**Bellows vacuum suction cup, 50 mm**

**Who needs it and why**
- Packers and palletisers whose robots pick cartons, boards and rough or textured goods.
- We sell gripper equipment and spares under our own brand. Customers replace worn cups themselves, by hand and without tools.
- Each gripper takes two like cups: 25,000 pairs, or 50,000 cups, a year.

**What it must do** (each cup, at 0.6 bar below atmosphere)
- Seal on a 50 mm circle.
- Lift with 42.4 N, to carry 2.2 kg straight up with a safety factor of about 2.
- Resist 93.3 N of straight pull-off on a smooth plate.
- Shorten by 13.5 mm as it grips, then bring the goods to a firm stop with the air path still open.
- Settle on faces sloping 10° any way, and seal on curves down to 30 mm radius.
- Spring back and let go when vented.

**Size and mass**
- At most 33 mm tall without its fitting.
- At most 62 mm across, also when sucked flat.
- At most 25 g a cup.

**What it fits**
- Our push-in fitting with a G3/8 thread and an 8 mm air passage.
- Below its flat 28 mm flange come a shoulder 13 mm in diameter and 3 mm long, an 11 mm stem, and a collar 14 mm in diameter and 2 mm thick. The collar starts 8 mm below the flange.

**Duty and surroundings**
- Dusty packing halls, 5 to 45 °C, two shifts.
- 500,000 picks between changes.

**Who makes it**
- A small elastomer moulding shop under contract.
- It has room for ten moulds at most, works two shifts, and has no labour for gluing parts together.

# The design

Heights are measured up from the plane where the cup seals.

## What the brief comes down to

- Lift: 42.4 N at 0.06 MPa needs 42.4 / 0.06 = 707 mm² of opening.
- Pull-off: a 50 mm circle could hold 0.06 × π × 25² = 118 N at most. The 93.3 N target is 79% of that, so the lip must stay sealed almost until it is torn off.
- Neck: the same 93.3 N passes through the neck into the fitting's collar.
- Motion: 13.5 mm of stroke from a cup under 33 mm tall.

## Design decisions

**1. One and a half folds.**
A plain conical cup is too shallow for the stroke. Two and a half folds would move further, but another fold at these wall angles rises about 7 mm outward and 6 mm back. That takes the cup to about 42 mm, over the limit. I use one full fold plus the flared lip as a half fold, and the cup is 29 mm tall.

Folded flat, lip, domes, fold and cone stack to about 2.6 + 0.7 + 2.2 + 3.1 = 8.6 mm. The neck's foot starts at 22.6 mm, which leaves 14.0 mm of travel.

**2. A 30 mm waist sets the lift.**
The 707 mm² gives a 30 mm opening. The crest above it is 52.5 mm across and the lip's rim 51.8 mm, so both start well inside the 62 mm limit.

**3. Two hardnesses.**
The lip has to follow rough board, while the neck has to grip a collar.
- All at 60 Shore A, the lip would bridge texture and leak.
- All at 30 Shore A, the material is about a third as stiff. I estimate 116 N to draw the firm neck off the collar, so a soft one would let go near 40 N, well under 93.3 N.

The body is therefore 60 Shore A and the lip 30 Shore A. Both are cast polyester polyurethane, chosen for its resistance to abrasion on cardboard.

**4. A level seam at the waist.**
Two mouldings glued together would need labour the shop lacks. Instead the lip is poured first, and the body is poured onto it before it has cured, so the two cross-link. A liquid finds its own level, so the seam is flat, at 5.9 mm.

It lies at the root of the outer groove, where the wall is 3.8 mm wide. Its area is π × (19² − 15.2²) = 408 mm², so it carries at most 93.3 / 408 = 0.23 MPa on average at pull-off. The drawback is that its outer edge sits in the waist hinge and is bent at every pick.

**5. Walls that put the bending at the crest.**
The upper cone slopes 39° outside and 35° inside, so it thins from about 3.1 mm at the neck to 2.4 mm beside the crest. The stiffer upper part presses the waist onto round work. The fold below the crest is 2.2 mm thick at 40°. An R1 inside the crest and an R1 groove at the waist avoid sharp roots where the wall bends.

A 5 mm wall all over would add about 7 cm³, or 8 g, and break the 25 g limit.

**6. A lip that thins outward.**
The sealing face slopes 22° and the back 25°, so the lip goes from 2.6 mm beside the groove to 2.3 mm near the rim. The rim is 2 mm high with an R0.9 underside, which touches flat work at exactly 50 mm. The sealing cone is smooth, with no tread.

Eight domes, 2.3 mm across and 0.7 mm high, stand on the back on a 46 mm circle. Without them the soft lip could stick to the fold that closes on it.

**7. Four studs as the stop.**
An unbroken ring would stop the goods, but it would also shut the bore off from the rest of the cup. Four studs, 4.8 mm across at the tip, stand on a 19 mm circle with their tips at 13.5 mm, the stroke asked for. With tips at 14.3 mm the full load would hang about 0.9 mm short of them; here I expect a gap of about 0.1 mm.

The gaps between them are about 8.6 mm wide and 5.5 mm high below the collar. Together that is 4 × 8.6 × 5.5 = 189 mm², against 50 mm² in the fitting's 8 mm passage. The studs leave a 14.1 mm circle clear for the 14 mm collar.

**8. A neck that snaps over the collar.**
A threaded insert cast into the neck would be thrown away with every worn cup. A push-on neck leaves all metal on the gripper.
- The mouth is 13 mm across and 3.3 mm deep, for the shoulder.
- The bore is 10.5 mm for the 11 mm stem, so it is stretched by 4 to 5% and seals there.
- The collar catches in a recess 14 mm across and 1 mm deep, 8 mm below the seat.
- The flat of the ledge, inside its R0.4 root, bears on π/4 × (13.2² − 11²) = 42 mm² around the stem. Pull-off puts up to 93.3 / 42 = 2.2 MPa on it.
- Edges on the way in are rounded. The ledge's catching edge stays sharp.

**9. No drive, bearing or cable.**
Outside air pressure folds the cup, and the wall is both guide and return spring. The hose, valve and ejector belong to the gripper. There are no bought parts, and the two cups of a pair are not linked.

## Making the cup

- **Why casting:** thermoplastic polyurethane for injection is hard to buy as soft as 30 Shore A. Casting pours both hardnesses as liquids, without pressure on the soft lip.
- **Moulds:** at half an hour a cup, 50,000 cups take 25,000 mould-hours. Two shifts give about 3,500 hours a year, so eight moulds do it, inside the limit of ten.
- **Lip, first pour:** a base forms the sealing face and a split ring forms the back. No parting line crosses the seal, and there is no gate.
- **Body, second pour:** a head forms the cavity and stud pockets, and a top forms the cone and neck. Neck, bore and studs have 0.6° of draft.
- **Release:** the cavity is 44.5 mm across inside the crest, so the waist stretches by 44.5 / 30 − 1 = 48% as it comes off the head.
- **Sprue and riser:** they are cut on the neck's top face and leave two stubs, 4.4 mm across and 0.2 mm high.

## Order of assembly and service

1. Close the split ring on the base and meter in about 4.4 g of lip mix. Draw the air out of the dome pockets.
2. Let the lip gel under a lid.
3. Swap the lid for the head, close the top, and pour the body until the mix shows in the riser.
4. Cure both together, open the mould and blow the cup off the head.
5. Cut the sprue and riser, then post-cure.
6. Inspect lip and seam, and test for leaks, stroke and pull-off on a smooth plate.
7. The user wets the stem and pushes the cup on until the collar snaps in. A worn cup is pulled off by hand.

## Check against the brief

| Target | Verdict |
|---|---|
| 50 mm sealing circle | Met: 50 mm |
| 42.4 N lift | Met by area on flat work: 0.06 × π × 15² = 42.4 N |
| 2.2 kg, safety factor of about 2 | Met on flat, sealed work: 42.4 / 21.6 = 1.96 |
| 93.3 N pull-off | Missed on estimate: 78 to 85 N, depending on friction; to be tested |
| 13.5 mm stroke | Missed on estimate under 2.2 kg: 13.4 mm, just short; empty, it should reach the studs at 13.5 mm |
| Firm stop, air path open | Missed on estimate at 2.2 kg, which is expected to hang about 0.1 mm short of the studs; light goods should reach them at 13.5 mm. The air path stays open, with 189 mm² between the studs |
| 10° slope | To be tested: the rim has room, but the walls near the groove must bend |
| 30 mm radius | To be tested |
| Springs back and releases | To be tested |
| 33 mm height | Met: 29.2 mm over the stubs |
| 62 mm width | Met at rest: 52.5 mm; about 56 mm expected under vacuum, to be tested |
| 25 g | Met on estimate: 19.5 g |
| Fits the fitting | To be tested: the diameters and depths match, but the neck has to give by about 0.2 mm at the stubs and at the rounded corners of the mouth and the recess |
| Changed by hand | To be tested |
| Rough or textured goods | To be tested for leaks at 0.6 bar below atmosphere |
| Dusty halls | To be tested: leaks and lip wear with packing dust on the seal |
| 5 to 45 °C | To be tested; 55 °C is the expected limit |
| 500,000 picks | To be tested; the seam's outer edge is the place to watch |
| Ten moulds, two shifts, no gluing | Met on estimate: eight moulds at half an hour a cup, joined by casting |

Four weak spots remain. The model doesn't yet have the harder lip mix or the more flexible fold called for here:
- **Pull-off:** a stiffer lip might hold more, but it would seal worse on rough board. Before release the lip needs a harder mix than 30 Shore A, and pull-off, leak and stroke tests on trial cups must find the grade that holds, seals and still folds far enough.
- **Stroke and stop at 2.2 kg:** before release the cup needs a more flexible fold, so that the full load is pressed against the studs at 13.5 mm. Such a fold may weaken the spring-back, so trial cups must find the wall that reaches the studs and still springs back.
- **Tight curves:** on a ball of 25 mm radius I expect only about 38 N of lift, enough for 38 / 2 / 9.81 = 1.9 kg. The lift at the brief's 30 mm radius has still to be worked out. If it also falls short of 42.4 N, the waist must be wider, unless the buyer, who has yet to be asked, accepts a lower load on curved goods.
- **Stubs on the seat:** the flange has to squash them before it lies flat, so the seal relies on the stretched bore. Before release they must be trimmed flush or sunk in pockets below the seat; the model still has them 0.2 mm proud.

design.py (build123d, millimetres) builds the pieces and their assembly, and ends with product, the parts list, where each made piece names the folder of its shop programs. Its other words: bodies: what moves as one, the first standing still; joins: how the copies of a body hold; joints: a tree, each at 0 in the pose drawn; holds_by: the pair that keeps a setting, or hand, or load; order: each copy with the way it comes from, and how far; show: about six seconds of the product at work; stands: false if it is held, hung or bolted down; mounted: what a wall, door or bench holds; flexes: a piece that bends as the hinge; part_of: the larger machine; in_place: wound, tied or threaded where it sits; carries: the load of its use; yearly: how many are made in a year; spec: the ratings, loads, sizes and flows of such a product; turn: leaves its place by turning; tools: tool points with their payload.

FILE: design.py
"""Round bellows suction cup, 50 mm, 1.5 folds: a soft lip and a firmer body, cast one on the other in one mould."""

from math import cos, pi, radians, sin, sqrt, tan

from build123d import *


# Neck. Both pieces have z along the centre line and z = 0 at the sealing plane.
HEIGHT = 29
NECK_D, NECK_EDGE_R, FOOT_R = 28, 0.4, 2
GATES, GATE_D, GATE_H, GATE_CIRCLE, GATE_ANGLE = 2, 4.4, 0.2, 22.6, 10  # stubs of the cut sprue and riser
DRAFT = 0.6  # on the neck, the bore and the studs

MOUTH_D, MOUTH_DEPTH, MOUTH_R, MOUTH_EDGE_R = 13, 3.3, 0.8, 0.6
BORE_D = 10.5
RECESS_D, RECESS_DEPTH = 14, 1
RECESS_R = 0.4  # at the root of the ledge, against tearing
LEAD_IN_R = 0.3  # on the way in only: the ledge that catches the collar keeps its edge

# Roof ring, and the studs that bear the workpiece once the folds lie flat; air passes between them
STUDS, STUD_EDGE_R = 4, 0.4
STUD_D, STUD_CIRCLE = 4.8, 19
STUD_Z, STUD_L = 13.5, 6.5  # the tips meet the work at the full stroke
RING_D, RING_EDGE_R = 20.5, 0.3
RING_H, RING_ROOT_R = 1.3, 0.4  # proud of the roof and blended into it

# Bellows; angles are from level
OUTER_D, CREST_Z = 52.5, 12.4
BEAD_R, BEAD_PROUD, BEAD_BLEND_R = 1.2, 0.2, 0.8
CONE_ANGLE, FOLD_ANGLE = 39, 40
ROOF_ANGLE = 35  # the cone is stiff enough to press the waist onto round work
FOLD_WALL, FOLD_R = 2.2, 1  # wall under the crest and radius inside it; the waist stretches by less than half over the core

# Lip: it thins from the waist to the rim
SEAL_D, LIP_D, RIM_H = 50, 51.8, 2
LIP_ANGLE, BACK_ANGLE = 22, 25
WAIST_D = 30
GROOVE_D, GROOVE_R = 38, 1
DOMES, DOME_D, DOME_H, DOME_CIRCLE, DOME_ANGLE = 8, 2.3, 0.7, 46, -2  # keep the lip from sticking to the fold

MATERIAL = "rubber"
BODY_GRADE, LIP_GRADE = "cast polyurethane (AU), 60 Shore A", "cast polyurethane (AU), 30 Shore A"
DENSITY = 1.2  # g/cm3

# Ratings of one cup
STROKE = 13.5
FOLD_STROKE = 7
TILT, PIVOT_Z = 12, 9  # each way, about the middle of the fold
VACUUM_BAR = 0.6
SUCTION_N = VACUUM_BAR / 10 * pi * WAIST_D**2 / 4  # 42.4
PULL_OFF_N = 93.3
PAYLOAD_KG = round(SUCTION_N / 2 / 9.81, 1)  # with a safety factor of 2
AIR_BORE = 8
CUP_GRAMS = 19.5

SECOND_AT = (-61.3, -4.8)
SECOND_SWING, SECOND_LEAN, SECOND_SPIN = 48.5, 17.5, 36


def toward(angle):
    """Unit vector in the half section (radius, height)."""
    return Vector(cos(radians(angle)), sin(radians(angle)))


def meet(a, angle_a, b, angle_b):
    """Where the line through a crosses the line through b."""
    return a + toward(angle_a) * ((b - a).cross(toward(angle_b)).Z / sin(radians(angle_b - angle_a)))


def corners(sketch, *points):
    """The sketch's vertices nearest to these points."""
    return [sketch.vertices().sort_by_distance(point)[0] for point in points]


# Half section of the lip and the waist
RIM_R = (LIP_D - SEAL_D) / 2
RIM_SIDE, RIM_TOP = Vector(LIP_D / 2, RIM_R), Vector(LIP_D / 2, RIM_H)
SEAL_START = Vector(SEAL_D / 2, RIM_R) + toward(270 - LIP_ANGLE) * RIM_R
OFF_BACK, UP_FOLD, INTO_FOLD = toward(90 - BACK_ANGLE), toward(FOLD_ANGLE), toward(90 + FOLD_ANGLE)
GROOVE_CENTRE = meet(RIM_TOP + OFF_BACK * GROOVE_R, -BACK_ANGLE, Vector(GROOVE_D / 2 + GROOVE_R, 0), 90)
GROOVE_START, GROOVE_END = GROOVE_CENTRE - OFF_BACK * GROOVE_R, GROOVE_CENTRE + INTO_FOLD * GROOVE_R
WAIST_CORNER = meet(GROOVE_END + INTO_FOLD * FOLD_WALL, FOLD_ANGLE, SEAL_START, -LIP_ANGLE)
WAIST_OUT = toward((FOLD_ANGLE - LIP_ANGLE) / 2) / sin(radians(FOLD_ANGLE + LIP_ANGLE) / 2)  # corner to centre of a round of radius 1
WAIST_R = (WAIST_D / 2 - WAIST_CORNER.X) / (WAIST_OUT.X - 1)
WAIST_CENTRE = WAIST_CORNER + WAIST_OUT * WAIST_R
WAIST_START, WAIST_END = WAIST_CENTRE + toward(270 - LIP_ANGLE) * WAIST_R, WAIST_CENTRE + INTO_FOLD * WAIST_R

# The seam is the level to which the lip is poured: the root of the groove, where the wall is thickest.
# The body is poured on before the lip has cured, so that the two cross-link over the whole face
SEAM_Z = GROOVE_CENTRE.Y
SEAM_OUT = Vector(GROOVE_D / 2, SEAM_Z)
SEAM_IN = Vector(WAIST_CENTRE.X - sqrt(WAIST_R**2 - (SEAM_Z - WAIST_CENTRE.Y) ** 2), SEAM_Z)

# Half section of the body
RING_Z = STUD_Z + STUD_L
RECESS_Z, MOUTH_Z = RING_Z + RECESS_DEPTH, HEIGHT - MOUTH_DEPTH
NECK_TOP, MOUTH_TOP, BORE_TOP = Vector(NECK_D / 2, HEIGHT), Vector(MOUTH_D / 2, HEIGHT), Vector(BORE_D / 2, MOUTH_Z)
MOUTH_FLOOR = meet(MOUTH_TOP, 90 - DRAFT, BORE_TOP, 0)
RECESS_EDGE, RECESS_ROOT = Vector(RECESS_D / 2, RING_Z), Vector(RECESS_D / 2, RECESS_Z)
BORE_END = meet(BORE_TOP, 90 + DRAFT, RECESS_ROOT, 0)
RING_EDGE, ROOF_ROOT = Vector(RING_D / 2, RING_Z), Vector(RING_D / 2, RING_Z + RING_H)
FOLD_CORNER = meet(WAIST_END, FOLD_ANGLE, ROOF_ROOT, -ROOF_ANGLE)
BEAD_CENTRE = Vector(OUTER_D / 2 - BEAD_R, CREST_Z)
CONE_END = BEAD_CENTRE + toward(90 - CONE_ANGLE) * (BEAD_R - BEAD_PROUD)
FOLD_END = meet(GROOVE_END, FOLD_ANGLE, BEAD_CENTRE, 90 + FOLD_ANGLE)
FOOT = meet(CONE_END, -CONE_ANGLE, NECK_TOP, 90 + DRAFT)


def make_body():
    """Neck, studs, upper cone, crest, fold and the upper half of the waist; the second pour."""
    with BuildPart() as body:
        with BuildSketch(Plane.XZ) as section:
            with BuildLine():
                Polyline(GROOVE_END, FOLD_END, CONE_END, FOOT, NECK_TOP, MOUTH_TOP, MOUTH_FLOOR, BORE_TOP, BORE_END,
                         RECESS_ROOT, RECESS_EDGE, RING_EDGE, ROOF_ROOT, FOLD_CORNER, WAIST_END)
                RadiusArc(WAIST_END, SEAM_IN, -WAIST_R)
                Line(SEAM_IN, SEAM_OUT)
                RadiusArc(SEAM_OUT, GROOVE_END, GROOVE_R)
            make_face()
            with Locations(BEAD_CENTRE):
                Circle(BEAD_R)
            fillet(corners(section, CONE_END - toward(-CONE_ANGLE), FOLD_END - UP_FOLD), BEAD_BLEND_R)
            fillet(corners(section, FOOT), FOOT_R)
            fillet(corners(section, NECK_TOP), NECK_EDGE_R)
            fillet(corners(section, MOUTH_FLOOR), MOUTH_R)
            fillet(corners(section, MOUTH_TOP), MOUTH_EDGE_R)
            fillet(corners(section, BORE_TOP), LEAD_IN_R)
            fillet(corners(section, RECESS_ROOT), RECESS_R)
            fillet(corners(section, RING_EDGE), RING_EDGE_R)
            fillet(corners(section, ROOF_ROOT), RING_ROOT_R)
            fillet(corners(section, FOLD_CORNER), FOLD_R)
        revolve(axis=Axis.Z)
        # Studs
        stud_h = STUD_L + RING_H
        with Locations((0, 0, STUD_Z)), PolarLocations(STUD_CIRCLE / 2, STUDS):
            Cone(STUD_D / 2, STUD_D / 2 + stud_h * tan(radians(DRAFT)), stud_h, align=(Align.CENTER, Align.CENTER, Align.MIN))
        tips = body.faces().filter_by(Plane.XY).filter_by_position(Axis.Z, STUD_Z - STUD_EDGE_R, STUD_Z + STUD_EDGE_R)
        fillet(tips.edges(), STUD_EDGE_R)
        # Stubs of the sprue and the riser
        with BuildSketch(Plane.XY.offset(HEIGHT)):
            with PolarLocations(GATE_CIRCLE / 2, GATES, GATE_ANGLE):
                Circle(GATE_D / 2)
        extrude(amount=GATE_H)
    return body.part


def make_lip():
    """Sealing cone, domes and the lower half of the waist; the first pour."""
    with BuildPart() as lip:
        with BuildSketch(Plane.XZ):
            with BuildLine():
                Line(SEAM_OUT, SEAM_IN)
                RadiusArc(SEAM_IN, WAIST_START, -WAIST_R)
                Line(WAIST_START, SEAL_START)
                RadiusArc(SEAL_START, RIM_SIDE, -RIM_R)
                Polyline(RIM_SIDE, RIM_TOP, GROOVE_START)
                RadiusArc(GROOVE_START, SEAM_OUT, GROOVE_R)
            make_face()
        revolve(axis=Axis.Z)
        # Domes
        ball_r = (DOME_D**2 / 4 + DOME_H**2) / (2 * DOME_H)
        ball = meet(RIM_TOP, -BACK_ANGLE, Vector(DOME_CIRCLE / 2, 0), 90) + OFF_BACK * (DOME_H - ball_r)
        with Locations((0, 0, ball.Y)), PolarLocations(ball.X, DOMES, DOME_ANGLE):
            Sphere(ball_r, arc_size1=0, rotation=(0, BACK_ANGLE, 0), align=None)
    return lip.part


SECOND_Z = BEAD_CENTRE.X * cos(radians(SECOND_LEAN)) + BEAD_R
FIRST = Location()
SECOND = Pos(*SECOND_AT, SECOND_Z) * Rot(Z=SECOND_SWING) * Rot(X=-90 - SECOND_LEAN) * Rot(Z=SECOND_SPIN) * Pos(Z=-CREST_Z)
CUPS = {1: Plane(FIRST), 2: Plane(SECOND)}


def on_axis(cup, z):
    """The point of that cup's centre line at height z above its sealing plane."""
    return list(CUPS[cup].origin + CUPS[cup].z_dir * z)


def both(motion, value, seconds):
    return {"move": {f"bellows {n}.{motion}": value for n in CUPS}, "seconds": seconds}


if __name__ == "__main__":
    body, lip = make_body(), make_lip()
    assembly = Compound(children=[
        FIRST * body,  # Body-1
        FIRST * lip,  # Lip-1
        SECOND * body,  # Body-2
        SECOND * lip,  # Lip-2
    ])

# Air is the only supply, and the cup has no motor, cable or board: the gripper's ejector draws through the neck,
# the outside pressure folds the bellows, and the wall is its own guide and return spring.
product = {
    "name": "Bellows suction cup, 50 mm, 1.5 folds",
    "yearly": 25000,
    "pieces": {
        "Body": {"folder": "body", "material": MATERIAL, "grade": BODY_GRADE, "finish": "#170c42 plastic"},
        "Lip": {"folder": "lip", "material": MATERIAL, "grade": LIP_GRADE, "finish": "#1545b4 plastic"},
    },
    # The two cups are separate; motion is counted from the work, so their lips form one still body
    "bodies": {"lips": ["Lip-1", "Lip-2"], "neck 1": ["Body-1"], "neck 2": ["Body-2"]},
    "joins": [[f"Body-{n}", f"Lip-{n}", "overmould"] for n in CUPS],
    "joints": [
        {"name": f"bellows {n}", "type": "turn-slide", "on": "lips", "moves": f"neck {n}", "at": on_axis(n, PIVOT_Z),
         "axis": list(-cup.z_dir), "about": list(cup.y_dir), "range": {"slide": [0, STROKE], "turn": [-TILT, TILT]},
         "flexes": f"Body-{n}", "holds_by": "load"}
        for n, cup in CUPS.items()],
    "tools": [{"on": f"Lip-{n}", "at": on_axis(n, 0), "payload_kg": PAYLOAD_KG} for n in CUPS],
    "order": [
        {"put": [f"Lip-{n}" for n in CUPS]},  # first pour
        {"put": [f"Body-{n}" for n in CUPS], "in_place": "poured"},  # second pour, onto the lip in the same mould
    ],
    "show": [
        both("turn", TILT, 1),  # the neck leans either way while the lip stays flat on the work
        both("turn", -TILT, 1.2),
        both("turn", 0, 0.6),
        both("slide", FOLD_STROKE, 1),  # vacuum on: the fold closes over the domes
        both("slide", FOLD_STROKE, 1.2),  # the work is held
        both("slide", 0, 1),  # vented: the wall springs back
    ],
    "carries": [{"on": [f"Body-{n}"], "newtons": SUCTION_N, "way": list(cup.z_dir)} for n, cup in CUPS.items()],
    "stands": False, "mounted": ["Lip-1", "Lip-2"], "part_of": "vacuum gripper",
    "spec": {
        "grams": len(CUPS) * CUP_GRAMS,  # an estimate, for both cups
        "loads": [{"on": f"Body-{n}", "newtons": PULL_OFF_N, "way": list(cup.z_dir), "at": on_axis(n, RECESS_Z)} for n, cup in CUPS.items()],
        "work": [{"drive": f"bellows {n}.slide", "by": "fluid", "out": f"bellows {n}.slide", "travel": STROKE, "newtons": SUCTION_N} for n in CUPS],
        "flows": [{"of": "air", "bar": -VACUUM_BAR, "in": on_axis(n, RIM_H), "out": on_axis(n, MOUTH_Z), "bore": AIR_BORE} for n in CUPS],
    },
}
